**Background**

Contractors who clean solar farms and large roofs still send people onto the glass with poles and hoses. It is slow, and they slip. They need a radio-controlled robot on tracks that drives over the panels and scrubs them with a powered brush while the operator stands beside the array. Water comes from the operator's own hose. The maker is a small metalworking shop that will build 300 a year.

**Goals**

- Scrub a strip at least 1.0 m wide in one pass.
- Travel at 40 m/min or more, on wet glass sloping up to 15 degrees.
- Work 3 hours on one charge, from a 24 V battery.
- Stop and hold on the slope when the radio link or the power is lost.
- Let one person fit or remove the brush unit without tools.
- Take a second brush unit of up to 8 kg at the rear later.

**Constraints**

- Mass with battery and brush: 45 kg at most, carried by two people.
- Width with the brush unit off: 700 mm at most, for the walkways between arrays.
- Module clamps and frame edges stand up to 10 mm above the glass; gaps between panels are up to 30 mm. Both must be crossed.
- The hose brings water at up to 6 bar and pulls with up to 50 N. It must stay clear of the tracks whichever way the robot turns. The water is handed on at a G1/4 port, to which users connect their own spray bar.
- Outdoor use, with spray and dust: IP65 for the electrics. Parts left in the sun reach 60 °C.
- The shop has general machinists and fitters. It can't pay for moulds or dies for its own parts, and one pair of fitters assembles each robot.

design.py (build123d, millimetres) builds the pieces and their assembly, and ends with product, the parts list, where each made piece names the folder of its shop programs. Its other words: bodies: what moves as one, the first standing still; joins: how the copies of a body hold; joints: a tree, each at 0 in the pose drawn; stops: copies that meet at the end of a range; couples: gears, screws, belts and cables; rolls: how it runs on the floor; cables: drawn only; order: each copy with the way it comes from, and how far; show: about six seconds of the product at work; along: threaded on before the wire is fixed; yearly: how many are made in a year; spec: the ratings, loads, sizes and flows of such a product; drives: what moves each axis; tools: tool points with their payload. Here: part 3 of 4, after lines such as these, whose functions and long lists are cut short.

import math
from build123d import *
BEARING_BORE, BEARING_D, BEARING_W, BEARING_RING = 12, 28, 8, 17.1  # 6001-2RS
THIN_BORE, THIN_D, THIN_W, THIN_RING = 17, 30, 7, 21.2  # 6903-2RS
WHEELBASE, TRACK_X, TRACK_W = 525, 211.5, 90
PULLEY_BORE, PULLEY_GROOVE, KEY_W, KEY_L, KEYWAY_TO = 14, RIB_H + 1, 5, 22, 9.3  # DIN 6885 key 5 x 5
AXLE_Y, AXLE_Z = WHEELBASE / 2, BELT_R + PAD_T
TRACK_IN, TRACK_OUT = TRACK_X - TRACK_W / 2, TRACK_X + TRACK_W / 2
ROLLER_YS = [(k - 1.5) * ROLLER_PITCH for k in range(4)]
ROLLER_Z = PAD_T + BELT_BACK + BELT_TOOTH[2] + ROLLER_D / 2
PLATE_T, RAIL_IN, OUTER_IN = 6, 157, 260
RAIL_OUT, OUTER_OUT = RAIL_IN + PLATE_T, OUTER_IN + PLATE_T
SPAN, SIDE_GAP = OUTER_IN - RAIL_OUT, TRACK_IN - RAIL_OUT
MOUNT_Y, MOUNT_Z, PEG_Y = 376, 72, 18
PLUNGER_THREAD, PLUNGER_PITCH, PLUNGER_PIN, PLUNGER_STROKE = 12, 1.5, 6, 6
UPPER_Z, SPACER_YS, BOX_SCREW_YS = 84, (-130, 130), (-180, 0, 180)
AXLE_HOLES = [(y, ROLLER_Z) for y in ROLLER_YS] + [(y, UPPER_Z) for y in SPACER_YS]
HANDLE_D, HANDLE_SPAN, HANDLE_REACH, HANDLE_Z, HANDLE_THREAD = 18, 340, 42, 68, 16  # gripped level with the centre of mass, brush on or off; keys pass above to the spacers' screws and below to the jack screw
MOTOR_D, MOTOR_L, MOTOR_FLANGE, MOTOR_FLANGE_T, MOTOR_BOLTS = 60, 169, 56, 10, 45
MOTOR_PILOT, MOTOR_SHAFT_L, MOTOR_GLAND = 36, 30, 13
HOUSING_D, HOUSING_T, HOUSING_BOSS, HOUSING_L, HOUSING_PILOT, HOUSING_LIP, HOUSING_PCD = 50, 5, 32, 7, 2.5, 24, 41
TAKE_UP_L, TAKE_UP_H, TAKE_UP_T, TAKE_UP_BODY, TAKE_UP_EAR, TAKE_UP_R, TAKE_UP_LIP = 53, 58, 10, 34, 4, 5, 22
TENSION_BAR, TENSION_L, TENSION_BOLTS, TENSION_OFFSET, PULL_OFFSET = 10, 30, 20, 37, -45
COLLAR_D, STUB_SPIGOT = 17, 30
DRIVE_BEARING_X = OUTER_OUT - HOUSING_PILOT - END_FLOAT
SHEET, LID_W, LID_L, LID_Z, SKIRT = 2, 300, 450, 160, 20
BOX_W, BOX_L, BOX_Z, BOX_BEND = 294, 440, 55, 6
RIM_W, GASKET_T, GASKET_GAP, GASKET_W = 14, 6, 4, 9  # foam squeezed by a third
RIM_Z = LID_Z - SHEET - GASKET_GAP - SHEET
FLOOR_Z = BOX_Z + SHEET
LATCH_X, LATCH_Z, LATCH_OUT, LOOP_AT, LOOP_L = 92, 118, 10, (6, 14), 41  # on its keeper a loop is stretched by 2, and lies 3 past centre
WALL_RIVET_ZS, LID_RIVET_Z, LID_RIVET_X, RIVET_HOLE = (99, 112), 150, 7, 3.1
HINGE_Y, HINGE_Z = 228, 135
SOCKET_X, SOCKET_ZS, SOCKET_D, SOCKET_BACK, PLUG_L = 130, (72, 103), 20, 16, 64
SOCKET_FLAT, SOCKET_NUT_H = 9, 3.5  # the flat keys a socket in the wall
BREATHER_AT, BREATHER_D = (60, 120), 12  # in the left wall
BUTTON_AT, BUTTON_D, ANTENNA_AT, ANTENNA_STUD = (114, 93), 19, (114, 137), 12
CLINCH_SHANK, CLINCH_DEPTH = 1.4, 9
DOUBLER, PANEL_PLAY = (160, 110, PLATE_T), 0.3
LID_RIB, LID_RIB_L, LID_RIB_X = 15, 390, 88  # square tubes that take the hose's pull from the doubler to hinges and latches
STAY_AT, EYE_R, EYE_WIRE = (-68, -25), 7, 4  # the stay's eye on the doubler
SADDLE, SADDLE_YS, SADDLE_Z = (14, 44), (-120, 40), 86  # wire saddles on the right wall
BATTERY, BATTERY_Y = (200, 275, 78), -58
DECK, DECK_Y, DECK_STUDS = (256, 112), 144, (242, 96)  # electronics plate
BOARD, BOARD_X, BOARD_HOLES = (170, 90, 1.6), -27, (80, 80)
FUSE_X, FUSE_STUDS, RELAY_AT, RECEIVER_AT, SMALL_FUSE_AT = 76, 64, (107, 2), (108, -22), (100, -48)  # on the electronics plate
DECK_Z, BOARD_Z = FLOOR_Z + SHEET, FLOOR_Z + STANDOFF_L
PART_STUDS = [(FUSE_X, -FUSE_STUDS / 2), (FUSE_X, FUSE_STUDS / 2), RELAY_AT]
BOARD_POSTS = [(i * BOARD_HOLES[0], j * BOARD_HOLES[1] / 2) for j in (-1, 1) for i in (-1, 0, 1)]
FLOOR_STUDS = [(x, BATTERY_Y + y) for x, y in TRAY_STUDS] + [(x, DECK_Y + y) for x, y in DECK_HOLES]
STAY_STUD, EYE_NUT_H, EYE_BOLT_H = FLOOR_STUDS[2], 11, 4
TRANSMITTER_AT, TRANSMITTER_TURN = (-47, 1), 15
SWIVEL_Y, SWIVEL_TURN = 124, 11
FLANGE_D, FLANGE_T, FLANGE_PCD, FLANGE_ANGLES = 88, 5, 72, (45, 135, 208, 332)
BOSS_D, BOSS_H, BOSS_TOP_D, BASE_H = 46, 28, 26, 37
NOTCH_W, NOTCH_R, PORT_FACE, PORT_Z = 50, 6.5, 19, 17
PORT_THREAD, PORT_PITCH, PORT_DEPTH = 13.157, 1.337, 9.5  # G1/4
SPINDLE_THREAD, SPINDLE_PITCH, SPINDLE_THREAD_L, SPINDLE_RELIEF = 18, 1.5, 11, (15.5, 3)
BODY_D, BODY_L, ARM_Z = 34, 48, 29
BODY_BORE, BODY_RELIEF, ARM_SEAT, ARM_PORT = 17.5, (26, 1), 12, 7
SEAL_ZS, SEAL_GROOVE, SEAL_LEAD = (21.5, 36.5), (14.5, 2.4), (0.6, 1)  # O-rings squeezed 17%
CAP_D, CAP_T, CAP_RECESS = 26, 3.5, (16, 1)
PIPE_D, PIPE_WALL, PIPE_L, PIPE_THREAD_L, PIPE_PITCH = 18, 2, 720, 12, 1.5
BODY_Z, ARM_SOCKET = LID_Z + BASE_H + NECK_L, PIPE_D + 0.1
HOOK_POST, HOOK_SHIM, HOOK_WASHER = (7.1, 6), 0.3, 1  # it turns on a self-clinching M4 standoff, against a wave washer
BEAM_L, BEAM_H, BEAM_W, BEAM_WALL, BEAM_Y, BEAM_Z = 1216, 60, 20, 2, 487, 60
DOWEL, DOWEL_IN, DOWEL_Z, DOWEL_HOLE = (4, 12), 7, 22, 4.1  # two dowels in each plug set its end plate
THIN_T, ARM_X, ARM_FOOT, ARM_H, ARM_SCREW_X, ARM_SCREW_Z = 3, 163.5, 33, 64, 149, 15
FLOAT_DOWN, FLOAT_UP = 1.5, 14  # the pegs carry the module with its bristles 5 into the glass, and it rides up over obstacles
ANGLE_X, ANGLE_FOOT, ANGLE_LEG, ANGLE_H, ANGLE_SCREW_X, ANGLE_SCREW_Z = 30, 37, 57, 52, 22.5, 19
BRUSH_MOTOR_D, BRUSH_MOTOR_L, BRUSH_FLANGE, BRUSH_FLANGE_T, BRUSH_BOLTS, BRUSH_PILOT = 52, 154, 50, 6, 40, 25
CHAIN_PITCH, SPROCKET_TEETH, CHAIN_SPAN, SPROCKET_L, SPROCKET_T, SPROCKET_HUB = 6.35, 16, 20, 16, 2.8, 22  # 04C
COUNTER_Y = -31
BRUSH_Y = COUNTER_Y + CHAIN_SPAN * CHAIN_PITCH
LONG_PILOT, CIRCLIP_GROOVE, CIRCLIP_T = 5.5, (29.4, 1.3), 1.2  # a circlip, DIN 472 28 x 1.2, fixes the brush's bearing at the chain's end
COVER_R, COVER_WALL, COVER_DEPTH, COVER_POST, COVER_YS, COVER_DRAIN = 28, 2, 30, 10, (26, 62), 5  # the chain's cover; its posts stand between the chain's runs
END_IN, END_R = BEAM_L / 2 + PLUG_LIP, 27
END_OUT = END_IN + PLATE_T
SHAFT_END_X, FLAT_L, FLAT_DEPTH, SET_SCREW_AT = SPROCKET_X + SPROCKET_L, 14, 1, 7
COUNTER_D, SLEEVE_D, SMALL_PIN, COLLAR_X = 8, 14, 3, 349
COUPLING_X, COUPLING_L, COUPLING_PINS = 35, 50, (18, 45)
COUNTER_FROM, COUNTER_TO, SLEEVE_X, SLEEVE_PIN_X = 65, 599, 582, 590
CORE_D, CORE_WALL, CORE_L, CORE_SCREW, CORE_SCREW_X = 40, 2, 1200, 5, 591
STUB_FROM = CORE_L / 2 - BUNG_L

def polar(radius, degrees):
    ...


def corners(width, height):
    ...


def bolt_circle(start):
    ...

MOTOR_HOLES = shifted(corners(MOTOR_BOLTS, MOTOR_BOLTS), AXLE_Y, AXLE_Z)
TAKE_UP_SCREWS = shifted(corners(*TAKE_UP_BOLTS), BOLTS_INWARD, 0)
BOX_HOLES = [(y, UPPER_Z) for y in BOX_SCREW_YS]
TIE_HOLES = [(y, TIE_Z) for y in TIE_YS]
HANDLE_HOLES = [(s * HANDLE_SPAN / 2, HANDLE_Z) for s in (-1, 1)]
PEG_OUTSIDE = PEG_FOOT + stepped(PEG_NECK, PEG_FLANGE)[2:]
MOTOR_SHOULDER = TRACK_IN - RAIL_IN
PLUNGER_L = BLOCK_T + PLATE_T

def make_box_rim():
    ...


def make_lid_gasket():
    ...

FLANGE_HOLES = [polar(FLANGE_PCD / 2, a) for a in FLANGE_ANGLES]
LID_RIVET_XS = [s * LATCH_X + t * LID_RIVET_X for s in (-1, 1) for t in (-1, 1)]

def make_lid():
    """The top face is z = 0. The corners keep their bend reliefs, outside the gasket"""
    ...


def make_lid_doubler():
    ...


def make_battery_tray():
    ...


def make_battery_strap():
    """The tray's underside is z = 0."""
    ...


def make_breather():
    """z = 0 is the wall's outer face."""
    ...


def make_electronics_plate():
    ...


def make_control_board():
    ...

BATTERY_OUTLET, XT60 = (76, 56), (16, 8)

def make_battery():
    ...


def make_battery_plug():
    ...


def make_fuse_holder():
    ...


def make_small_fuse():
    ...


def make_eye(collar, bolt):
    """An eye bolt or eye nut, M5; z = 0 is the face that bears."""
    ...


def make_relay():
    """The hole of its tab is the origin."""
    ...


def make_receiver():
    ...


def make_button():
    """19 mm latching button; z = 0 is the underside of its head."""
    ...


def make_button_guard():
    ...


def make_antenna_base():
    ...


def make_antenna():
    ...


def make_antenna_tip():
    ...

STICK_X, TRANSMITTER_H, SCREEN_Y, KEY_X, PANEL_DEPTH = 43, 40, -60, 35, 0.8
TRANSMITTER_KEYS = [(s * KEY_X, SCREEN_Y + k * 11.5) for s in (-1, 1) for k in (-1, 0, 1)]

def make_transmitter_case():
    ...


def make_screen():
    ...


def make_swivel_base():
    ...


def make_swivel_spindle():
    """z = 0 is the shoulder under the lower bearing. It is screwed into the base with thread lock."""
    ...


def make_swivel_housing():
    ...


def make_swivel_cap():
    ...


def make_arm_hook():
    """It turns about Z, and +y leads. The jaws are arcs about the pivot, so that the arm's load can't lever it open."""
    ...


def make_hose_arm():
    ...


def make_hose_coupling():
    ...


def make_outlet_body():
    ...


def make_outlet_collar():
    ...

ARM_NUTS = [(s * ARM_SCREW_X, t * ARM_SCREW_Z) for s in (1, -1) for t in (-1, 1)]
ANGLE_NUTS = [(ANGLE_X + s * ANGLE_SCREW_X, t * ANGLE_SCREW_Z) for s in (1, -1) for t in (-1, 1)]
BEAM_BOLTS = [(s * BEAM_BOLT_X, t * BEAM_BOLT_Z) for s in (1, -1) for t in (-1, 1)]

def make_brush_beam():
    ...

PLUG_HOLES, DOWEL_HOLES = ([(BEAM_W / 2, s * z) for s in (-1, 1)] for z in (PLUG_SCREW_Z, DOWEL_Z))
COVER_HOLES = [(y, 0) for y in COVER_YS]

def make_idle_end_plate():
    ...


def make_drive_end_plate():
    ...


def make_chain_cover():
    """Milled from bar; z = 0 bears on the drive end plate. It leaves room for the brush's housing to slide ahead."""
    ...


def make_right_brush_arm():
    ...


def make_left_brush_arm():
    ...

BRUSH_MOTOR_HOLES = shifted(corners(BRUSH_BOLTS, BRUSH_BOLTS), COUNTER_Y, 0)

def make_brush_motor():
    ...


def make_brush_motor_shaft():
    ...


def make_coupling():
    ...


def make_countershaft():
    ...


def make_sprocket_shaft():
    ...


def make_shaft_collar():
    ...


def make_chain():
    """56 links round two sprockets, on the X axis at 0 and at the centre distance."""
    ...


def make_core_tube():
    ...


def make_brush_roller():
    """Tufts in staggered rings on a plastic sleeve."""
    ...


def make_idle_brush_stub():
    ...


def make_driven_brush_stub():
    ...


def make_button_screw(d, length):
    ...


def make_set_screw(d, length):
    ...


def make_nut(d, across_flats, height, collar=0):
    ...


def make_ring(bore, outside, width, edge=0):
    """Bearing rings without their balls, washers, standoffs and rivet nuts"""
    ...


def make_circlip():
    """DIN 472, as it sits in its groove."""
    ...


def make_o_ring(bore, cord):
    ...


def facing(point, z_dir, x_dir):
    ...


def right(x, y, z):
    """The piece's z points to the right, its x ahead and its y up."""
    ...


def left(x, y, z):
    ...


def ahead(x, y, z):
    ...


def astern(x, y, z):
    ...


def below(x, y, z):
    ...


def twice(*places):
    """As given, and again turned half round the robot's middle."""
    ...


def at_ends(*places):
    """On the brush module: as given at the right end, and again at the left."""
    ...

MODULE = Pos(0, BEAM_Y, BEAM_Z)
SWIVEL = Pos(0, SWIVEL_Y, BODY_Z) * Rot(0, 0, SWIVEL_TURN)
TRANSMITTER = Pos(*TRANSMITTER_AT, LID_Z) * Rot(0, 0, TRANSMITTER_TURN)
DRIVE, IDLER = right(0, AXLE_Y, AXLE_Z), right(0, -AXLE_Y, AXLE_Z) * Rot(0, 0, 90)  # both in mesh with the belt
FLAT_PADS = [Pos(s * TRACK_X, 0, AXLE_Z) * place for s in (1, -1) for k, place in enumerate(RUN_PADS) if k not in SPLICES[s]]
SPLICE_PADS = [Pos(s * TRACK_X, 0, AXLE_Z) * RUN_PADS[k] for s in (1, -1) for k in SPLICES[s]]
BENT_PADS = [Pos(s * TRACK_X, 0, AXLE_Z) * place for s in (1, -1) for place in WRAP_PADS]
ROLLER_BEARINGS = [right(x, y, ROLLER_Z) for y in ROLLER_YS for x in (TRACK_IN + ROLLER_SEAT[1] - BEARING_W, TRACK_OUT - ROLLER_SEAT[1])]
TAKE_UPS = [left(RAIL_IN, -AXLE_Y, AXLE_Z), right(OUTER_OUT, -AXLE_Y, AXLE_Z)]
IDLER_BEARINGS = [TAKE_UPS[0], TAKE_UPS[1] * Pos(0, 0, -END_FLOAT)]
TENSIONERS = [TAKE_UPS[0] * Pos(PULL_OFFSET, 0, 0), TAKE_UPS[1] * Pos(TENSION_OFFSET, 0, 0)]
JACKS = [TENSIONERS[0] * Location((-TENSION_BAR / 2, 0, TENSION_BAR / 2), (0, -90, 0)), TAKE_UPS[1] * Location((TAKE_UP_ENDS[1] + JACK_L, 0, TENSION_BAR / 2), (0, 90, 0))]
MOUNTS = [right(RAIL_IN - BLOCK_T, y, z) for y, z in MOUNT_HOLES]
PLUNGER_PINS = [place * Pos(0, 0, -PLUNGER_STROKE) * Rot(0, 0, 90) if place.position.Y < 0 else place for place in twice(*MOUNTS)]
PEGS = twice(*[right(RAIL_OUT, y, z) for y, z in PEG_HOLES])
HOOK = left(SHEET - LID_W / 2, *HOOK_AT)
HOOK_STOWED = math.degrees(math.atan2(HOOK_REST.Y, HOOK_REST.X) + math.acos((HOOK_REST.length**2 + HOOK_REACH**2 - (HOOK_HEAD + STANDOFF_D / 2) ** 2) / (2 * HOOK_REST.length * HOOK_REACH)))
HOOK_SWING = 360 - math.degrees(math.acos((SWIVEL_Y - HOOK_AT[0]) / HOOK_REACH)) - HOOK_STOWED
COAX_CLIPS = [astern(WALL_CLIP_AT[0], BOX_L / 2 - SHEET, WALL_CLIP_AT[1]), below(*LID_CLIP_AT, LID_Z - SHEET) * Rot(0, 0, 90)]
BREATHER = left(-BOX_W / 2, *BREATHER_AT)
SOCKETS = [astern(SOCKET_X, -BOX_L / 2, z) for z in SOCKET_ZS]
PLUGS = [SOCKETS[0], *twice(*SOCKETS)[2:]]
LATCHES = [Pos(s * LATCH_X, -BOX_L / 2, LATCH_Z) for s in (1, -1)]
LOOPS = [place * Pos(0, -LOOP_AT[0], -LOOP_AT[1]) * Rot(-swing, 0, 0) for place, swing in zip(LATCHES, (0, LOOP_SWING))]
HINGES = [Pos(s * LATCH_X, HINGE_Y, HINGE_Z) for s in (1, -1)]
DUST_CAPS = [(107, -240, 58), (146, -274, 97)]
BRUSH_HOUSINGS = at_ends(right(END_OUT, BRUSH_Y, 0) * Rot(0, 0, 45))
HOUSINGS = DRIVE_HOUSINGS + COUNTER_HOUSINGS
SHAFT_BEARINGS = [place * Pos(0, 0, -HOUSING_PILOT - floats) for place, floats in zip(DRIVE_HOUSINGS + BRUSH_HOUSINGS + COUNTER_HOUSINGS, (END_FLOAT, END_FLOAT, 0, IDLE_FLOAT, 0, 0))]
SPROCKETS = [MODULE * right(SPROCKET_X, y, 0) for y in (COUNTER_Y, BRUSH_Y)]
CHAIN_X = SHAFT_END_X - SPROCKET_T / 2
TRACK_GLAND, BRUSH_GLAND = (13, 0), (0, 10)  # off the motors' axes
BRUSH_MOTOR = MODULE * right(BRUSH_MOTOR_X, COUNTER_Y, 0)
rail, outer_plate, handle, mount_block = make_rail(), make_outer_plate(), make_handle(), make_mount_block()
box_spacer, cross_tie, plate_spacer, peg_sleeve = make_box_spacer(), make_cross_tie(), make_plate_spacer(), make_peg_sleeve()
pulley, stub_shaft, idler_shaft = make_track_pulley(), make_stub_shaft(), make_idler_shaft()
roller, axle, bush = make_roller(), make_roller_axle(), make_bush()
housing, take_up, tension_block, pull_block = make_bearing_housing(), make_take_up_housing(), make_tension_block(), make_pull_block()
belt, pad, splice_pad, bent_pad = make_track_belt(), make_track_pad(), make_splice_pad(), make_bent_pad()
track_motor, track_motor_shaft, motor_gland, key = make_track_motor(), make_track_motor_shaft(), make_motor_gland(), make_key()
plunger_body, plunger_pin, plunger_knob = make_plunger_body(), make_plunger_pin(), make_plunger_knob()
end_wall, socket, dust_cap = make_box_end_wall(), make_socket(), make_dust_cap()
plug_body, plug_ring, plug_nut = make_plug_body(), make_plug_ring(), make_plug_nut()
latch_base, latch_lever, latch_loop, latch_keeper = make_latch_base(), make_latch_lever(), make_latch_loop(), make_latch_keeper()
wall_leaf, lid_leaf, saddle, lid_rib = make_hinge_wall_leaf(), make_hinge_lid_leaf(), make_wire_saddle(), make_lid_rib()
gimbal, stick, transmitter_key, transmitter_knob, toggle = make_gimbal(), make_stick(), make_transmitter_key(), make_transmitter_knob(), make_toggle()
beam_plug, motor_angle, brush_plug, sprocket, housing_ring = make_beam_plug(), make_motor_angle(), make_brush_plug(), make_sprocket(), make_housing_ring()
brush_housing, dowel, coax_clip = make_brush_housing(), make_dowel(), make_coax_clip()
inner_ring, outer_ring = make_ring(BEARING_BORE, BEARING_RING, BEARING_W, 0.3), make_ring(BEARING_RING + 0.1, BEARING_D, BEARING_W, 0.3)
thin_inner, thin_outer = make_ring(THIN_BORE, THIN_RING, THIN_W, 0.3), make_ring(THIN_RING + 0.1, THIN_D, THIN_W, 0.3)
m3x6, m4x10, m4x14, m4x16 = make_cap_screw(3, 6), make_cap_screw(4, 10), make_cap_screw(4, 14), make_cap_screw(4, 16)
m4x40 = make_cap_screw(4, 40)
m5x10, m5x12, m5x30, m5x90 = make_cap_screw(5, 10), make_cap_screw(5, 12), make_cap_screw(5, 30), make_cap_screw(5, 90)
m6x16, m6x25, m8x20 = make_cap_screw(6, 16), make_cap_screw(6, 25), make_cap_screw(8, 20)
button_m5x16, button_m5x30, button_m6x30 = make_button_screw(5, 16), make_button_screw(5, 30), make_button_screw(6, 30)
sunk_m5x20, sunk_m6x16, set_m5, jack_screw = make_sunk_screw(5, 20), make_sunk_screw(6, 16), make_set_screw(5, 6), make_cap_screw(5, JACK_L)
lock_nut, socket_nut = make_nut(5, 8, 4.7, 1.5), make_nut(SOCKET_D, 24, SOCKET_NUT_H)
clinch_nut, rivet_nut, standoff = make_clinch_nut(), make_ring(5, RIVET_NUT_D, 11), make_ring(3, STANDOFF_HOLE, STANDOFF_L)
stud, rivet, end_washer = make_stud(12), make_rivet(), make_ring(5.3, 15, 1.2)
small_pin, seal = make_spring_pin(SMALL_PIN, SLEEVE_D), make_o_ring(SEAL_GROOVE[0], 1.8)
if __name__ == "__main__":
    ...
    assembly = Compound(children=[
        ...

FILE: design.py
        Pos(0, 0, RIM_Z) * make_box_rim(),  # Box rim-1
        *[p * clinch_nut for p in twice(*[left(BOX_W / 2 - SHEET, y, z) for y, z in BOX_HOLES])],  # Clinch nut
        *[Pos(x, y, BOX_Z) * stud for x, y in FLOOR_STUDS],  # Floor stud
        BREATHER * make_breather(),  # Breather-1
        BREATHER * below(0, 0, -SHEET) * make_nut(BREATHER_D, 17, 4),  # Breather nut-1
        *[p * socket for p in PLUGS],  # Socket
        SOCKETS[1] * socket,  # Spare socket-1
        *[p * socket_nut for p in twice(*SOCKETS)],  # Socket nut
        *[p * plug_body for p in PLUGS],  # Plug body
        *[p * plug_ring for p in PLUGS],  # Plug ring
        *[p * plug_nut for p in PLUGS],  # Plug nut
        *[right(*p) * dust_cap for p in DUST_CAPS],  # Dust cap
        # battery and electrics
        Pos(0, BATTERY_Y, FLOOR_Z) * make_battery_tray(),  # Battery tray-1
        Pos(0, BATTERY_Y, DECK_Z) * make_battery(),  # Battery-1
        ahead(BATTERY_OUTLET[0], BATTERY_Y + BATTERY[1] / 2, DECK_Z + BATTERY_OUTLET[1]) * make_battery_plug(),  # Battery plug-1
        Pos(0, BATTERY_Y, FLOOR_Z) * make_battery_strap(),  # Battery strap-1
        Pos(0, DECK_Y, FLOOR_Z) * make_electronics_plate(),  # Electronics plate-1
        *[Pos(x, y, DECK_Z) * lock_nut for x, y in FLOOR_STUDS if (x, y) != STAY_STUD],  # Floor nut
        Pos(*STAY_STUD, DECK_Z) * make_eye(EYE_NUT_H, False),  # Stay eye nut-1
        *[Pos(x, DECK_Y + y, FLOOR_Z) * stud for x, y in PART_STUDS],  # Plate stud
        *[Pos(x, DECK_Y + y, DECK_Z + 3) * lock_nut for x, y in PART_STUDS],  # Plate nut
        *[Pos(BOARD_X + x, DECK_Y + y, FLOOR_Z) * standoff for x, y in BOARD_POSTS],  # Standoff
        Pos(BOARD_X, DECK_Y, BOARD_Z) * make_control_board(),  # Control board-1
        *[Pos(BOARD_X + x, DECK_Y + y, BOARD_Z + BOARD[2]) * m3x6 for x, y in BOARD_POSTS],  # Board screw
        Pos(FUSE_X, DECK_Y, DECK_Z) * make_fuse_holder(),  # Main fuse-1
        Pos(RELAY_AT[0], DECK_Y + RELAY_AT[1], DECK_Z) * make_relay(),  # Main relay-1
        Pos(RECEIVER_AT[0], DECK_Y + RECEIVER_AT[1], DECK_Z) * make_receiver(),  # Receiver-1
        Pos(SMALL_FUSE_AT[0], DECK_Y + SMALL_FUSE_AT[1], DECK_Z) * make_small_fuse(),  # Control fuse-1
        *[facing((BOX_W / 2 - SHEET, y, SADDLE_Z), (-1, 0, 0), (0, 0, 1)) * saddle for y in SADDLE_YS],  # Wire saddle
        *[p * coax_clip for p in COAX_CLIPS],  # Coax clip
        # lid
        Pos(0, 0, LID_Z) * make_lid(),  # Lid-1
        Pos(0, 0, LID_Z - SHEET - GASKET_T) * make_lid_gasket(),  # Lid gasket-1
        Pos(0, SWIVEL_Y, LID_Z - SHEET - DOUBLER[2]) * make_lid_doubler(),  # Lid doubler-1
        *[ahead(s * LID_RIB_X, 0, LID_Z - SHEET - LID_RIB / 2) * lid_rib for s in (1, -1)],  # Lid rib
        below(STAY_AT[0], SWIVEL_Y + STAY_AT[1], LID_Z - SHEET - DOUBLER[2]) * make_eye(EYE_BOLT_H, True),  # Stay eye bolt-1
        *[p * wall_leaf for p in HINGES],  # Hinge wall leaf
        *[p * lid_leaf for p in HINGES],  # Hinge lid leaf
        *[p * latch_base for p in LATCHES],  # Latch base
        *[p * latch_lever for p in LATCHES],  # Latch lever
        *[p * latch_loop for p in LOOPS],  # Latch loop
        *[Pos(s * LATCH_X, -LID_L / 2, LID_RIVET_Z) * latch_keeper for s in (1, -1)],  # Latch keeper
        *[p * rivet for p in twice(*[astern(s * LATCH_X, -BOX_L / 2 - 2, z) for s in (1, -1) for z in WALL_RIVET_ZS])],  # Wall rivet
        *[p * rivet for p in twice(*[astern(x, -LID_L / 2 - 2, LID_RIVET_Z) for x in LID_RIVET_XS])],  # Lid rivet
        Pos(*BUTTON_AT, LID_Z) * make_button_guard(),  # Button guard-1
        Pos(*BUTTON_AT, LID_Z + 1.5) * make_button(),  # Main switch-1
        below(*BUTTON_AT, LID_Z - SHEET) * make_nut(BUTTON_D, 22, 3),  # Switch nut-1
        Pos(*ANTENNA_AT, LID_Z) * make_antenna_base(),  # Antenna base-1
        Pos(*ANTENNA_AT, LID_Z + 16) * make_antenna(),  # Antenna-1
        Pos(*ANTENNA_AT, LID_Z + 56) * make_antenna_tip(),  # Antenna tip-1
        below(*ANTENNA_AT, LID_Z - SHEET) * make_nut(ANTENNA_STUD, 16, 3),  # Antenna nut-1
        # transmitter
        TRANSMITTER * make_transmitter_case(),  # Transmitter case-1
        *[TRANSMITTER * Pos(s * STICK_X, 0, TRANSMITTER_H - 9) * gimbal for s in (-1, 1)],  # Transmitter gimbal
        *[TRANSMITTER * Pos(s * STICK_X, 0, TRANSMITTER_H - 1) * stick for s in (-1, 1)],  # Transmitter stick
        TRANSMITTER * Pos(0, SCREEN_Y, TRANSMITTER_H - 2) * make_screen(),  # Transmitter screen-1
        *[TRANSMITTER * Pos(x, y, TRANSMITTER_H - PANEL_DEPTH) * transmitter_key for x, y in TRANSMITTER_KEYS],  # Transmitter key
        *[TRANSMITTER * Pos(s * 10, 43, TRANSMITTER_H) * transmitter_knob for s in (-1, 1)],  # Transmitter knob
        *[TRANSMITTER * Pos(s * 47, 31, TRANSMITTER_H - PANEL_DEPTH) * toggle for s in (-1, 1)],  # Transmitter toggle
        *[TRANSMITTER * facing((s * 70, 34, 20), (s * 4, 3, 0), (0, 0, 1)) * toggle for s in (-1, 1)],  # Transmitter toggle
        # hose swivel
        Pos(0, SWIVEL_Y, LID_Z) * make_swivel_base(),  # Swivel base-1
        *[Pos(x, SWIVEL_Y + y, LID_Z + FLANGE_T) * m5x12 for x, y in FLANGE_HOLES],  # Flange screw
        astern(0, SWIVEL_Y - PORT_FACE, LID_Z + PORT_Z) * make_outlet_body(),  # Water outlet-1
        astern(0, SWIVEL_Y - PORT_FACE, LID_Z + PORT_Z) * make_outlet_collar(),  # Outlet collar-1
        Pos(0, SWIVEL_Y, BODY_Z) * make_swivel_spindle(),  # Swivel spindle-1
        Pos(0, SWIVEL_Y, LID_Z + BASE_H - SPINDLE_RELIEF[1] / 2) * make_o_ring(SPINDLE_RELIEF[0], 2),  # Base O-ring-1
        *[SWIVEL * Pos(0, 0, z) * seal for z in SEAL_ZS],  # Swivel O-ring
        *[SWIVEL * Pos(0, 0, z) * thin_inner for z in (0, BODY_L - THIN_W)],  # Swivel bearing inner ring
        *[SWIVEL * Pos(0, 0, z) * thin_outer for z in (0, BODY_L - THIN_W)],  # Swivel bearing outer ring
        SWIVEL * make_swivel_housing(),  # Swivel housing-1
        SWIVEL * Pos(0, 0, BODY_L) * make_swivel_cap(),  # Swivel cap-1
        SWIVEL * Pos(0, 0, BODY_L + CAP_T - CAP_RECESS[1]) * make_button_screw(6, 10),  # Cap screw-1
        SWIVEL * ahead(0, ARM_SEAT, ARM_Z) * make_hose_arm(),  # Hose arm-1
        SWIVEL * ahead(0, ARM_SEAT + PIPE_L - PIPE_THREAD_L, ARM_Z) * make_hose_coupling(),  # Hose coupling-1
        HOOK * make_ring(4, *HOOK_POST),  # Hook post-1
        HOOK * Pos(0, 0, SHEET) * make_ring(8, 16, HOOK_SHIM),  # Hook shim-1
        HOOK * Pos(0, 0, SHEET + HOOK_SHIM) * make_ring(8.4, 16, 0.5),  # Hook wave washer-1
        HOOK * Pos(0, 0, HOOK_POST[1] - THIN_T) * Rot(0, 0, HOOK_STOWED) * make_arm_hook(),  # Arm hook-1
        HOOK * Pos(0, 0, HOOK_POST[1]) * make_ring(4.3, 12, HOOK_WASHER),  # Hook washer-1
        HOOK * Pos(0, 0, HOOK_POST[1] + HOOK_WASHER) * make_button_screw(4, 6),  # Hook screw-1

        # side frames, the right one first
        *[p * rail for p in twice(right(RAIL_IN, 0, 0))],  # Rail
        *[p * box_spacer for p in twice(*[right(BOX_W / 2, y, z) for y, z in BOX_HOLES])],  # Box spacer
        *[p * m6x25 for p in twice(*[right(RAIL_OUT, y, z) for y, z in BOX_HOLES])],  # Box screw
        *[right(-RAIL_IN, y, z) * cross_tie for y, z in TIE_HOLES],  # Cross tie
        *[p * m6x16 for p in twice(*[right(RAIL_OUT, y, z) for y, z in TIE_HOLES])],  # Tie screw
        *[p * outer_plate for p in twice(right(OUTER_IN, 0, 0))],  # Outer plate
        *[p * plate_spacer for p in twice(*[right(RAIL_OUT, y, UPPER_Z) for y in SPACER_YS])],  # Plate spacer
        *[p * m6x16 for p in twice(*[left(RAIL_IN, y, z) for y, z in AXLE_HOLES])],  # Inner axle screw
        *[p * sunk_m6x16 for p in twice(*[right(OUTER_OUT, y, z) for y, z in AXLE_HOLES])],  # Outer axle screw
        *[p * handle for p in twice(right(OUTER_OUT, 0, HANDLE_Z))],  # Handle
        *[p * m8x20 for p in twice(*[left(OUTER_IN, y, z) for y, z in HANDLE_HOLES])],  # Handle screw
        *[p * mount_block for p in twice(*MOUNTS)],  # Mount block
        *[p * peg_sleeve for p in PEGS],  # Peg sleeve
        *[p * Pos(0, 0, PEG_OUTSIDE[-1][1]) * button_m6x30 for p in PEGS],  # Mount screw
        *[p * plunger_body for p in twice(*MOUNTS)],  # Plunger body
        *[p * plunger_pin for p in PLUNGER_PINS],  # Plunger pin
        *[p * plunger_knob for p in PLUNGER_PINS],  # Plunger knob
        # track drives
        *[p * track_motor for p in twice(right(RAIL_IN, AXLE_Y, AXLE_Z))],  # Track motor
        *[p * motor_gland for p in twice(left(RAIL_IN - MOTOR_L, AXLE_Y + TRACK_GLAND[0], AXLE_Z))],  # Track motor gland
        *[p * track_motor_shaft for p in twice(DRIVE * Pos(0, 0, RAIL_IN))],  # Track motor shaft
        *[p * sunk_m5x20 for p in twice(*[right(RAIL_OUT, y, z) for y, z in MOTOR_HOLES])],  # Track motor screw
        *[p * key for p in twice(DRIVE * Pos(PULLEY_BORE / 2 - 3, 0, TRACK_IN + MOTOR_SHAFT_L / 2))],  # Key
        *[p * pulley for p in twice(DRIVE * Pos(0, 0, TRACK_IN), IDLER * Pos(0, 0, TRACK_IN))],  # Track pulley
        *[p * stub_shaft for p in twice(DRIVE * Pos(0, 0, TRACK_OUT - STUB_SPIGOT))],  # Stub shaft
        *[p * end_washer for p in twice(DRIVE * Pos(0, 0, DRIVE_BEARING_X + BEARING_W))],  # End washer
        *[p * m5x90 for p in twice(DRIVE * Pos(0, 0, DRIVE_BEARING_X + BEARING_W + 1.2))],  # End screw
        *[p * housing for p in HOUSINGS],  # Bearing housing
        *[p * Pos(x, y, HOUSING_T) * m4x10 for p in HOUSINGS for x, y in bolt_circle(45)],  # Housing screw
        *[p * inner_ring for p in SHAFT_BEARINGS],  # Shaft bearing inner ring
        *[p * outer_ring for p in SHAFT_BEARINGS],  # Shaft bearing outer ring
        # idlers and rollers
        *[p * idler_shaft for p in twice(right(RAIL_IN - BEARING_W, -AXLE_Y, AXLE_Z))],  # Idler shaft
        *[p * take_up for p in twice(*TAKE_UPS)],  # Take-up housing
        *[p * inner_ring for p in twice(*IDLER_BEARINGS)],  # Idler bearing inner ring
        *[p * outer_ring for p in twice(*IDLER_BEARINGS)],  # Idler bearing outer ring
        *[p * Pos(x, y, TAKE_UP_EAR) * m5x10 for p in twice(*TAKE_UPS) for x, y in TAKE_UP_SCREWS],  # Take-up screw
        *[p * pull_block for p in twice(TENSIONERS[0])],  # Pull block
        *[p * tension_block for p in twice(TENSIONERS[1])],  # Tension block
        *[p * Pos(0, s * TENSION_BOLTS / 2, TENSION_BAR) * m4x16 for p in twice(*TENSIONERS) for s in (-1, 1)],  # Tension block screw
        *[p * jack_screw for p in twice(*JACKS)],  # Jack screw
        *[p * roller for p in twice(*[right(TRACK_IN, y, ROLLER_Z) for y in ROLLER_YS])],  # Roller
        *[p * axle for p in twice(*[right(RAIL_OUT, y, ROLLER_Z) for y in ROLLER_YS])],  # Roller axle
        *[p * inner_ring for p in twice(*ROLLER_BEARINGS)],  # Roller bearing inner ring
        *[p * outer_ring for p in twice(*ROLLER_BEARINGS)],  # Roller bearing outer ring
        *[p * bush for p in twice(*[right(x, y, ROLLER_Z) for y in ROLLER_YS for x in (RAIL_OUT, TRACK_OUT)])],  # Bush
        *[p * belt for p in twice(right(TRACK_X, 0, AXLE_Z))],  # Track belt
        *[p * pad for p in FLAT_PADS],  # Track pad
        *[p * splice_pad for p in SPLICE_PADS],  # Splice pad
        *[p * bent_pad for p in BENT_PADS],  # Bent track pad
        # brush frame
        MODULE * make_brush_beam(),  # Brush beam-1
        *[MODULE * ahead(x, 0, z) * rivet_nut for x, z in ARM_NUTS + ANGLE_NUTS],  # Rivet nut
        *[MODULE * astern(x, -THIN_T, z) * button_m5x16 for x, z in ARM_NUTS + ANGLE_NUTS],  # Beam screw
        MODULE * right(ARM_X, 0, 0) * make_right_brush_arm(),  # Right brush arm-1
        MODULE * right(-ARM_X, 0, 0) * make_left_brush_arm(),  # Left brush arm-1
        *[p * beam_plug for p in at_ends(right(END_IN, BEAM_W / 2, 0))],  # Beam plug
        *[p * dowel for p in at_ends(*[right(END_IN - DOWEL_IN, y, z) for y, z in DOWEL_HOLES])],  # End plate dowel
        *[MODULE * astern(x, 0, z) * button_m5x30 for x, z in BEAM_BOLTS],  # Beam bolt
        *[MODULE * ahead(x, BEAM_W, z) * lock_nut for x, z in BEAM_BOLTS],  # Beam nut
        MODULE * right(END_IN, 0, 0) * make_drive_end_plate(),  # Drive end plate-1
        MODULE * left(-END_IN, 0, 0) * make_idle_end_plate(),  # Idle end plate-1
        *[p * button_m5x16 for p in at_ends(*[right(END_OUT, y, z) for y, z in PLUG_HOLES])],  # End plate screw
        *[p * brush_housing for p in BRUSH_HOUSINGS],  # Brush housing
        SHAFT_BEARINGS[2] * Pos(0, 0, -CIRCLIP_T) * make_circlip(),  # Circlip-1
        *[p * housing_ring for p in at_ends(right(END_IN - THIN_T, BRUSH_Y, 0))],  # Housing ring
        *[p * Pos(x, y, HOUSING_T) * m4x14 for p in BRUSH_HOUSINGS for x, y in bolt_circle(45)],  # Housing ring screw
        # brush drive
        *[MODULE * way(ANGLE_X, 0, 0) * motor_angle for way in (right, left)],  # Motor angle
        BRUSH_MOTOR * make_brush_motor(),  # Brush motor-1
        BRUSH_MOTOR * below(*BRUSH_GLAND, -BRUSH_MOTOR_L) * motor_gland,  # Brush motor gland-1
        BRUSH_MOTOR * make_brush_motor_shaft(),  # Brush motor shaft-1
        *[MODULE * right(ANGLE_X + THIN_T, y, z) * m4x16 for y, z in BRUSH_MOTOR_HOLES],  # Brush motor screw
        MODULE * right(COUPLING_X, COUNTER_Y, 0) * make_coupling(),  # Coupling-1
        MODULE * right(COUNTER_FROM, COUNTER_Y, 0) * make_countershaft(),  # Countershaft-1
        MODULE * right(COLLAR_X, COUNTER_Y, 0) * make_shaft_collar(),  # Shaft collar-1
        MODULE * below(COLLAR_X, COUNTER_Y, -COUNTER_D / 2 - 3) * make_set_screw(4, 3),  # Collar screw-1
        MODULE * right(SLEEVE_X, COUNTER_Y, 0) * make_sprocket_shaft(),  # Sprocket shaft-1
        *[MODULE * Pos(x, COUNTER_Y, 0) * small_pin for x in (*[COUPLING_X + p for p in COUPLING_PINS], SLEEVE_PIN_X)],  # Shaft pin
        MODULE * right(END_IN + HOUSING_PILOT, COUNTER_Y, 0) * make_ring(12.1, 17, PLATE_T - 2 * HOUSING_PILOT),  # Shim ring-1
        *[p * Pos(0, 0, -SIDE_GAP) * bush for p in SPROCKETS],  # Bush
        *[p * sprocket for p in SPROCKETS],  # Sprocket
        *[p * ahead(0, BEARING_BORE / 2 - FLAT_DEPTH + 6, SET_SCREW_AT) * set_m5 for p in SPROCKETS],  # Sprocket screw
        MODULE * right(CHAIN_X, COUNTER_Y, 0) * make_chain(),  # Chain-1
        MODULE * right(END_OUT, 0, 0) * make_chain_cover(),  # Chain cover-1
        *[MODULE * right(END_OUT + COVER_DEPTH + COVER_WALL, y, z) * m4x40 for y, z in COVER_HOLES],  # Cover screw
        # roller brush
        MODULE * right(0, BRUSH_Y, 0) * make_core_tube(),  # Core tube-1
        MODULE * right(0, BRUSH_Y, 0) * make_brush_roller(),  # Brush roller-1
        *[p * brush_plug for p in at_ends(right(STUB_FROM, BRUSH_Y, 0))],  # Brush plug
        MODULE * right(STUB_FROM, BRUSH_Y, 0) * make_driven_brush_stub(),  # Driven brush stub-1
        MODULE * left(-STUB_FROM, BRUSH_Y, 0) * make_idle_brush_stub(),  # Idle brush stub-1
        *[MODULE * Pos(s * CORE_SCREW_X, BRUSH_Y, CORE_D / 2) * m5x30 for s in (1, -1)],  # Core screw
    ])


# ================================================================ product
def copies(name, *numbers):
    return [f"{name}-{k}" for k in numbers]


def run(name, last, first=1):
    return copies(name, *range(first, last + 1))


def share(name, each, k):
    """The k-th lot (from 0) of so many copies."""
    return run(name, each * (k + 1), each * k + 1)


def made(folder, material, finish):
    return {"folder": folder, "material": material, "finish": finish}


def bought(name, finish=None, material=None, grams=None, threads=None):
    piece = {"bought": name, "finish": finish, "material": material, "grams": grams, "threads": threads}
    return {word: value for word, value in piece.items() if value}


def stainless(name):
    return bought(name, "stainless steel", "stainless steel 304")


def locked(name):
    return stainless(f"{name}, with thread lock")


def patched(name):
    """A screw that is turned again in service."""
    return stainless(f"{name}, with locking patch")


def thread(male, d, pitch, start, end):
    return {"male": male, "d": d, "pitch": pitch, "from": list(start), "to": list(end)}


def axial(male, d, pitch, z0, z1, at=(0, 0)):
    return thread(male, d, pitch, (*at, z0), (*at, z1))


def put(names, way=None, travel=40, **more):
    step = {"put": [names] if isinstance(names, str) else list(names), **more}
    return {**step, "from": list(way), "travel": travel} if way else step


def group(name, *steps):
    return {"group": name, "steps": list(steps)}


def hinge(name, on, at, axis=(1, 0, 0), **more):
    return {"name": name, "type": "hinge", "on": on, "moves": name, "at": list(at), "axis": list(axis), **more}


def rings(kind, k):
    return [f"{kind} bearing outer ring-{k}", f"{kind} bearing inner ring-{k}"]


def cable(d, finish, *points):
    return {"d": d, "finish": finish, "through": [[body, list(at), list(way)] for body, at, way in points]}


UP, DOWN, RIGHT, LEFT, AHEAD, ASTERN = (0, 0, 1), (0, 0, -1), (1, 0, 0), (-1, 0, 0), (0, 1, 0), (0, -1, 0)
PLATE, BENT, PROFILE, SHAFT, INOX = "aluminium 6061-T6", "aluminium 5052-H32", "aluminium 6063-T6", "stainless steel 303", "stainless steel 304"
BRIGHT, WHITE, STEEL, BLACK, BLUE, TREAD = "aluminium", "#eef1f5 paint", "stainless steel", "black plastic", "#2a62c4 plastic", "#2a2b30 rubber"
TRACK_MOTOR = "geared DC motor 24 V 120 W 3000 rpm 19:1, 60 mm, IP67, with Hall encoder and spring-applied brake 24 V 6 W 0.5 N m"
TRACK = "toothed belt T10-1350, 90 wide, steel cord, with 10 x 6 guide rib and vulcanised rubber tread"
BRUSH_GEARMOTOR = "geared DC motor 24 V 80 W 3000 rpm 10:1, 52 mm, IP67"
PLUNGER = "indexing plunger M12x1.5, pin 6 with conical tip, with spring and rest position"
LATCH, HINGE = "spring toggle latch, stainless", "torque hinge 3 N m with 90 degree stop, stainless"
PLUG, RADIO, AERIAL = "SP20 7-pin cable plug 15 A IP68", "2.4 GHz two-stick radio transmitter", "2.4 GHz stub antenna, bulkhead M12 with O-ring"
OUTLET = "push-in fitting G1/4 for 12 mm hose, with sealing ring"
SOCKET = "SP20 7-pin panel socket 15 A IP68, front nut, with seal"

PIECES = {
    "Box tub": made("box_tub", BENT, WHITE),
    "Box end wall": made("box_end_wall", BENT, WHITE),
    "Box rim": made("box_rim", BENT, WHITE),
    "Lid": made("lid", BENT, WHITE),
    "Lid gasket": made("lid_gasket", "foam", "black foam"),  # closed-cell EPDM
    "Lid doubler": made("lid_doubler", PLATE, BRIGHT),
    "Lid rib": made("lid_rib", PROFILE, BRIGHT),
    "Battery tray": made("battery_tray", BENT, BRIGHT),
    "Electronics plate": made("electronics_plate", BENT, BRIGHT),
    "Control board": made("control_board", "FR4", "green"),
    "Swivel base": made("swivel_base", PLATE, BRIGHT),
    "Swivel spindle": made("swivel_spindle", SHAFT, STEEL),
    "Swivel housing": made("swivel_housing", INOX, STEEL),
    "Swivel cap": made("swivel_cap", SHAFT, STEEL),
    "Hose arm": made("hose_arm", INOX, STEEL),
    "Arm hook": made("arm_hook", INOX, STEEL),
    "Rail": made("rail", PLATE, BRIGHT),
    "Outer plate": made("outer_plate", PLATE, BRIGHT),
    "Box spacer": made("box_spacer", PLATE, BRIGHT),
    "Cross tie": made("cross_tie", PLATE, BRIGHT),
    "Plate spacer": made("plate_spacer", PLATE, BRIGHT),
    "Handle": made("handle", INOX, "black paint"),
    "Mount block": made("mount_block", PLATE, "#c8203a paint"),
    "Peg sleeve": made("peg_sleeve", SHAFT, STEEL),
    "Track pulley": made("track_pulley", PLATE, BRIGHT),
    "Stub shaft": made("stub_shaft", SHAFT, STEEL),
    "Idler shaft": made("idler_shaft", SHAFT, STEEL),
    "Bearing housing": made("bearing_housing", PLATE, BRIGHT),
    "Brush housing": made("brush_housing", PLATE, BRIGHT),
    "Take-up housing": made("take_up_housing", PLATE, BRIGHT),
    "Tension block": made("tension_block", PLATE, BRIGHT),
    "Pull block": made("pull_block", PLATE, BRIGHT),
    "Roller": made("roller", PLATE, BRIGHT),
    "Roller axle": made("roller_axle", SHAFT, STEEL),
    "Bush": made("bush", SHAFT, STEEL),
    "Brush beam": made("brush_beam", PROFILE, BRIGHT),
    "Right brush arm": made("right_brush_arm", INOX, STEEL),
    "Left brush arm": made("left_brush_arm", INOX, STEEL),
    "Beam plug": made("beam_plug", PLATE, BRIGHT),
    "Drive end plate": made("drive_end_plate", PLATE, BRIGHT),
    "Idle end plate": made("idle_end_plate", PLATE, BRIGHT),
    "Housing ring": made("housing_ring", INOX, STEEL),
    "Chain cover": made("chain_cover", PLATE, BRIGHT),
    "Motor angle": made("motor_angle", INOX, STEEL),
    "Coupling": made("coupling", SHAFT, STEEL),
    "Countershaft": made("countershaft", SHAFT, STEEL),
    "Sprocket shaft": made("sprocket_shaft", SHAFT, STEEL),
    "Core tube": made("core_tube", PROFILE, BRIGHT),
    "Brush plug": made("brush_plug", PLATE, BRIGHT),
    "Driven brush stub": made("driven_brush_stub", SHAFT, STEEL),
    "Idle brush stub": made("idle_brush_stub", SHAFT, STEEL),
    # drives
    "Track motor": bought(TRACK_MOTOR, "#30343c paint", grams=1950, threads=[axial(False, 5, 0.8, 0, -MOTOR_FLANGE_T, p) for p in corners(MOTOR_BOLTS, MOTOR_BOLTS)]),
    "Track motor shaft": bought(TRACK_MOTOR, STEEL, grams=100, threads=[axial(False, 5, 0.8, MOTOR_SHOULDER + MOTOR_SHAFT_L, MOTOR_SHOULDER + MOTOR_SHAFT_L - 17)]),
    "Track motor gland": bought(TRACK_MOTOR, "chrome", grams=10),
    "Brush motor": bought(BRUSH_GEARMOTOR, BRIGHT, grams=1200, threads=[axial(False, 4, 0.7, 0, -BRUSH_FLANGE_T, p) for p in corners(BRUSH_BOLTS, BRUSH_BOLTS)]),
    "Brush motor shaft": bought(BRUSH_GEARMOTOR, STEEL, grams=22),
    "Brush motor gland": bought(BRUSH_GEARMOTOR, "chrome", grams=10),
    "Key": stainless("parallel key DIN 6885 A 5x5x22"),
    "Track belt": bought(TRACK, "#77787a rubber", "rubber CR", 630),
    **{name: bought(TRACK, TREAD, "rubber NR") for name in ("Track pad", "Splice pad", "Bent track pad")},
    "Sprocket": bought("chain sprocket 04C 16 teeth, bore 12, hardened teeth, black zinc flake", "blackened steel", "steel C45", threads=[thread(False, 5, 0.8, (0, SPROCKET_HUB / 2, SET_SCREW_AT), (0, BEARING_BORE / 2, SET_SCREW_AT))]),
    "Chain": bought("roller chain 04C, 6.35 mm pitch, 56 links, hardened steel, black zinc flake", "blackened steel", "steel C45", 55),  # it bears 640 N; the motor's peak pulls 370
    "Shaft collar": bought("shaft collar 8 x 14 x 12", STEEL, INOX, threads=[thread(False, 4, 0.7, (0, -SLEEVE_D / 2, 0), (0, -COUNTER_D / 2, 0))]),
    "Brush roller": bought("tufted roller brush 120 x 1160, soft PA612 bristles on a PP sleeve", "#b4aeab plastic", "PA6", 1900),
    **{f"{kind} bearing {ring} ring": bought("BEARING 6001", STEEL, "stainless steel 420") for kind in ("Shaft", "Idler", "Roller") for ring in ("inner", "outer")},  # all 2RS; the rollers' are C3, for their press fit
    **{f"Swivel bearing {ring} ring": bought("BEARING 6903", STEEL, "stainless steel 420") for ring in ("inner", "outer")},
    # fittings
    "Plunger body": bought(PLUNGER, STEEL, INOX, threads=[axial(True, PLUNGER_THREAD, PLUNGER_PITCH, 0, PLUNGER_L)]),
    "Plunger pin": bought(PLUNGER, STEEL, INOX),
    "Plunger knob": bought(PLUNGER, BLACK, "PA6"),
    "Breather": bought("membrane breather vent M12x1.5 IP68, with seal", BLACK, "PA6", threads=[axial(True, BREATHER_D, 1.5, 0, -10)]),
    "Breather nut": bought("panel nut M12x1.5", BLACK, "PA6", threads=[axial(False, BREATHER_D, 1.5, 0, 4)]),
    "Battery strap": bought("hook-and-loop cinch strap 38 x 800", "black fabric", "fabric", 25),
    **{f"Latch {part}": stainless(LATCH) for part in ("base", "lever", "loop")},
    "Latch keeper": stainless("keeper for toggle latch"),
    **{f"Hinge {side} leaf": stainless(HINGE) for side in ("wall", "lid")},
    "Stay eye nut": bought("eye nut M5, with thread lock", STEEL, INOX, threads=[axial(False, 5, 0.8, 0, EYE_NUT_H - 2)]),
    "Stay eye bolt": bought("eye bolt M5x5, with thread lock", STEEL, INOX, threads=[axial(True, 5, 0.8, 0, 1 - PLATE_T)]),
    "Hose coupling": bought("hose quick coupling, M18x1.5 female, with seal", "brass", "brass CW617N", threads=[axial(False, PIPE_D, PIPE_PITCH, 0, PIPE_THREAD_L)]),
    "Water outlet": bought(OUTLET, "chrome", "brass CW617N", threads=[axial(True, PORT_THREAD, PORT_PITCH, 0, -8)]),
    "Outlet collar": bought(OUTLET, BLACK, "acetal (POM)"),
    "Base O-ring": bought("ORING 15.5x2", "black rubber", "rubber EPDM"),
    "Swivel O-ring": bought("ORING 14.5x1.8", "black rubber", "rubber EPDM"),
    # electrics
    "Battery": bought("lithium-ion battery pack 24 V 52 Ah, with protection board and thermistor", "#23508c plastic", grams=7900),
    "Battery plug": bought("XT60 plug 60 A", "yellow plastic", "PA6", 8),
    "Main fuse": bought("MIDI fuse 30 A 32 V in its holder", BLACK, "PA6", 45),
    "Control fuse": bought("mini blade fuse 2 A 32 V in its holder", BLACK, "PA6", 8),
    "Wire saddle": bought("self-adhesive wire saddle 44 x 14", "white plastic", "PA6"),
    "Coax clip": bought("self-adhesive cable clamp 14 x 14, for a 1.8 mm lead", "white plastic", "PA6"),
    "Main relay": bought("power relay 24 V 70 A with coil diode", BLACK, "PA6", 40),
    "Receiver": bought("2.4 GHz radio receiver 5 V with failsafe", BLACK, "ABS", 12),
    "Main switch": bought("latching push button switch 19 mm 24 V 3 A IP67, with seal", STEEL, INOX, 25, [axial(True, BUTTON_D, 1, 0, -22)]),
    "Switch nut": bought("panel nut M19x1", STEEL, INOX, threads=[axial(False, BUTTON_D, 1, 0, 3)]),
    "Button guard": bought("flip guard for 19 mm buttons, with panel gasket", "clear", "PC"),
    "Antenna base": bought(AERIAL, "chrome", grams=40, threads=[axial(True, ANTENNA_STUD, 1, 0, -10)]),
    "Antenna": bought(AERIAL, BLACK, grams=6),
    "Antenna tip": bought(AERIAL, "brass", grams=1),
    "Antenna nut": bought("panel nut M12x1", STEEL, INOX, threads=[axial(False, ANTENNA_STUD, 1, 0, 3)]),
    "Socket": bought(SOCKET, BLACK, "PA6", 14, [axial(True, SOCKET_D, 1, -SHEET, 13)]),
    "Spare socket": bought(SOCKET, BLACK, "PA6", 14, [axial(True, SOCKET_D, 1, -SHEET, 13)]),  # for a rear brush
    "Socket nut": bought("panel nut M20x1", BLACK, "PA6", threads=[axial(False, SOCKET_D, 1, 0, SOCKET_NUT_H)]),
    "Plug body": bought(PLUG, BLACK, "PA6"),
    "Plug ring": bought(PLUG, BLUE, "PA6", threads=[axial(False, SOCKET_D, 1, 4, 13)]),
    "Plug nut": bought(PLUG, BLUE, "PA6"),
    "Dust cap": bought("SP20 dust cap on a cord", BLUE, "PA6"),
    "Transmitter case": bought(RADIO, "#aab3c4 plastic", "ABS", 340),
    "Transmitter gimbal": bought(RADIO, BLACK, grams=15),
    "Transmitter stick": bought(RADIO, "dark grey paint", grams=2),
    "Transmitter screen": bought(RADIO, "#4c5f5a plastic", grams=8),
    "Transmitter key": bought(RADIO, "#30a8e8 plastic", grams=0.2),
    "Transmitter knob": bought(RADIO, BLACK, grams=1),
    "Transmitter toggle": bought(RADIO, "chrome", grams=2),
    # fasteners, all A2
    "Clinch nut": bought("blind self-clinching nut M6", STEEL, INOX, threads=[axial(False, 6, 1, -CLINCH_SHANK, CLINCH_DEPTH - CLINCH_SHANK)]),
    **{name: stainless("STUD M5x12") for name in ("Floor stud", "Plate stud")},
    **{name: stainless("ISO7040 M5") for name in ("Floor nut", "Plate nut", "Beam nut")},
    "Standoff": stainless("STANDOFF M3x8"),
    "Board screw": locked("ISO4762 M3x6"),
    **{name: stainless("RIVET 3x4") for name in ("Wall rivet", "Lid rivet")},  # 4 is the grip, as set; the shank is 8.5 long before
    "Flange screw": locked("ISO4762 M5x12"),  # which also seals the thread
    "Cap screw": locked("ISO7380 M6x10"),
    "Hook post": stainless("STANDOFF M4x6"),
    "Hook shim": stainless("shim washer 8 x 16 x 0.3"),
    "Hook wave washer": stainless("DIN137 M8"),
    "Hook washer": stainless("large washer DIN 9021 M4"),
    "Hook screw": locked("ISO7380 M4x6"),
    "Box screw": locked("ISO4762 M6x25"),
    "Mount screw": locked("ISO7380 M6x30"),
    **{name: locked("ISO4762 M6x16") for name in ("Tie screw", "Inner axle screw")},
    "Outer axle screw": patched("ISO10642 M6x16"),
    "Handle screw": locked("ISO4762 M8x20"),
    "Track motor screw": locked("ISO10642 M5x20"),
    "End washer": stainless("large washer DIN 9021 M5"),
    "End screw": locked("ISO4762 M5x90"),
    "Housing screw": locked("ISO4762 M4x10"),
    "Housing ring screw": patched("ISO4762 M4x14"),
    "Cover screw": patched("ISO4762 M4x40"),
    "Take-up screw": patched("ISO4762 M5x10"),
    **{name: locked("ISO4762 M4x16") for name in ("Tension block screw", "Brush motor screw")},
    "Jack screw": patched("ISO4762 M5x25"),
    "Rivet nut": bought("flush rivet nut M5", STEEL, INOX, threads=[axial(False, 5, 0.8, 0, 11)]),
    **{name: patched("ISO7380 M5x16") for name in ("Beam screw", "End plate screw")},
    "Beam bolt": stainless("ISO7380 M5x30"),
    "Collar screw": locked("ISO4026 M4x3"),
    "Sprocket screw": locked("ISO4026 M5x6"),
    "Shaft pin": stainless("spring pin ISO 8752 3x14"),
    "Core screw": patched("ISO4762 M5x30"),
    "End plate dowel": stainless("ISO2338 4x12"),
    "Circlip": {**stainless("circlip DIN 472 28x1.2"), "flexible": True},
    "Shim ring": stainless("shim washer 12 x 17 x 1"),
}

TRANSMITTER_PARTS = [c for name, count in (("case", 1), ("gimbal", 2), ("stick", 2), ("screen", 1), ("key", 6), ("knob", 2), ("toggle", 4)) for c in run(f"Transmitter {name}", count)]
BODIES = {
    "frame": [],
    "lid": ["Lid-1", "Lid gasket-1", "Lid doubler-1", *run("Lid rib", 2), "Stay eye bolt-1", *run("Hinge lid leaf", 2), *run("Latch keeper", 2), *run("Lid rivet", 8), "Button guard-1", "Main switch-1", "Switch nut-1",
            "Antenna base-1", "Antenna-1", "Antenna tip-1", "Antenna nut-1", "Swivel base-1", *run("Flange screw", 4), "Water outlet-1", "Outlet collar-1", "Swivel spindle-1",
            "Base O-ring-1", *run("Swivel O-ring", 2), *run("Swivel bearing inner ring", 2), "Swivel cap-1", "Cap screw-1", "Coax clip-2",
            *[f"Hook {part}-1" for part in ("post", "shim", "wave washer", "washer", "screw")]],
    "hose swivel": ["Swivel housing-1", *run("Swivel bearing outer ring", 2), "Hose arm-1", "Hose coupling-1"],
    "arm hook": ["Arm hook-1"],
    "transmitter": TRANSMITTER_PARTS,
    "brush float": ["Brush beam-1", *run("Rivet nut", 8), *run("Beam screw", 8), "Right brush arm-1", "Left brush arm-1", *run("Beam plug", 2), *run("Beam bolt", 4), *run("Beam nut", 4),
                    "Drive end plate-1", "Idle end plate-1", *run("End plate screw", 4), *run("Motor angle", 2), "Brush motor-1", "Brush motor gland-1", *run("Brush motor screw", 4),
                    *run("End plate dowel", 4), *run("Brush housing", 2), "Circlip-1",
                    *run("Bearing housing", 4, 3), *run("Housing screw", 16, 9), *run("Housing ring", 2), *run("Housing ring screw", 8), *run("Shaft bearing outer ring", 6, 3), "Chain-1",
                    "Chain cover-1", *run("Cover screw", 2)],
    "countershaft": ["Brush motor shaft-1", "Coupling-1", "Countershaft-1", "Shaft collar-1", "Collar screw-1", "Sprocket shaft-1", *run("Shaft pin", 3), "Shim ring-1",
                     *run("Shaft bearing inner ring", 6, 5), "Bush-17", "Sprocket-1", "Sprocket screw-1"],
    "brush": ["Core tube-1", "Brush roller-1", *run("Brush plug", 2), "Driven brush stub-1", "Idle brush stub-1", *run("Core screw", 2), *run("Shaft bearing inner ring", 4, 3),
              "Bush-18", "Sprocket-2", "Sprocket screw-2"],
}
ARM_WAY, PARKED = (*polar(1, 90 + SWIVEL_TURN), 0), {"hose swivel": 90 - SWIVEL_TURN}
JOINTS = [
    hinge("brush float", "frame", (0, MOUNT_Y, MOUNT_Z), range=[-FLOAT_DOWN, FLOAT_UP], holds_by="load"),
    hinge("countershaft", "brush float", (END_IN, BEAM_Y + COUNTER_Y, BEAM_Z)),
    hinge("brush", "brush float", (0, BEAM_Y + BRUSH_Y, BEAM_Z)),
    # The hinges' 6 N m only slow the lid's last fall; open, it leans on its stop and stay. The hose arm is first turned to the left and hooked.
    hinge("lid", "frame", (0, HINGE_Y, HINGE_Z), LEFT, range=[0, 90], after={**PARKED, "arm hook": HOOK_SWING}, holds_by=["Hinge wall leaf-1", "Hinge lid leaf-1"]),
    hinge("hose swivel", "lid", (0, SWIVEL_Y, BODY_Z + ARM_Z), UP),
    hinge("arm hook", "lid", HOOK.position, LEFT, range=[0, HOOK_SWING], after=PARKED, holds_by=["Hook wave washer-1", "Arm hook-1"]),
    {"name": "transmitter", "type": "slide", "on": "lid", "moves": "transmitter", "at": [*TRANSMITTER_AT, LID_Z], "axis": list(UP), "range": [0, 150], "loose": True},
]
STOPS = [
    {"joint": "brush float", "at": -FLOAT_DOWN, "between": ["Right brush arm-1", "Peg sleeve-4"]},
    {"joint": "brush float", "at": FLOAT_UP, "between": ["Right brush arm-1", "Peg sleeve-3"]},
    {"joint": "lid", "at": 90, "between": ["Hinge lid leaf-1", "Hinge wall leaf-1"]},
    {"joint": "arm hook", "at": 0, "between": ["Arm hook-1", "Box spacer-6"]},
    {"joint": "arm hook", "at": HOOK_SWING, "between": ["Arm hook-1", "Hose arm-1"]},
]
COUPLES = [{"follows": "brush", "drive": "countershaft", "between": ["Sprocket-2", "Sprocket-1"], "belt": "Chain-1"}]
DRIVES = [{"joint": "countershaft", "by": ["Brush motor-1", "Brush motor shaft-1"], "rated": 2.2, "peak": 6, "speed": 1800, "brake": False}]
JOINS = [
    *[[a, b, "weld"] for a in run("Box end wall", 2) for b in ("Box tub-1", "Box rim-1")],  # TIG, all round
    ["Box rim-1", "Box tub-1", "weld"],
    ["Hose arm-1", "Swivel housing-1", "weld"],
    *[[c, "Box tub-1", "press"] for c in run("Clinch nut", 6) + run("Floor stud", 8)],
    *[[c, "Electronics plate-1", "press"] for c in run("Plate stud", 3) + run("Standoff", 6)],
    ["Hook post-1", "Lid-1", "press"],
    ["Lid gasket-1", "Lid-1", "glue"],
    ["Lid doubler-1", "Lid-1", "glue"],  # bedded in sealant, which closes the flange's screw holes
    *[[c, "Lid-1", "glue"] for c in run("Lid rib", 2)],  # structural acrylic, on bare metal
    *[[c, "Electronics plate-1", "glue"] for c in ("Receiver-1", "Control fuse-1")],  # foam tape
    *[[c, "Box tub-1", "glue"] for c in run("Wire saddle", 2)],
    ["Coax clip-1", "Box end wall-2", "glue"],
    ["Coax clip-2", "Lid-1", "glue"],
    ["Battery plug-1", "Battery-1", "press"],  # its contacts grip, and it pulls out by hand
    *[[c, "Brush beam-1", "crimp"] for c in run("Rivet nut", 8)],
    *[[f"Swivel bearing outer ring-{k}", "Swivel housing-1", "press"] for k in (1, 2)],
    *[[f"Idler bearing inner ring-{k}", f"Idler shaft-{(k + 1) // 2}", "press"] for k in range(1, 5)],
    *[[f"Roller bearing outer ring-{k}", f"Roller-{(k + 1) // 2}", "press"] for k in range(1, 17)],
    *[[f"Shaft bearing inner ring-{k}", shaft, "press"] for k, shaft in ((3, "Driven brush stub-1"), (4, "Idle brush stub-1"), (5, "Sprocket shaft-1"), (6, "Sprocket shaft-1"))],
    *[[f"End plate dowel-{k}", f"Beam plug-{(k + 1) // 2}", "press"] for k in range(1, 5)],
    ["Shaft pin-1", "Coupling-1", "press"],
    ["Shaft pin-2", "Countershaft-1", "press"],
    ["Shaft pin-3", "Sprocket shaft-1", "press"],
]
SIDE_FRAMES, TRACKS, WHEELS = [], [], []
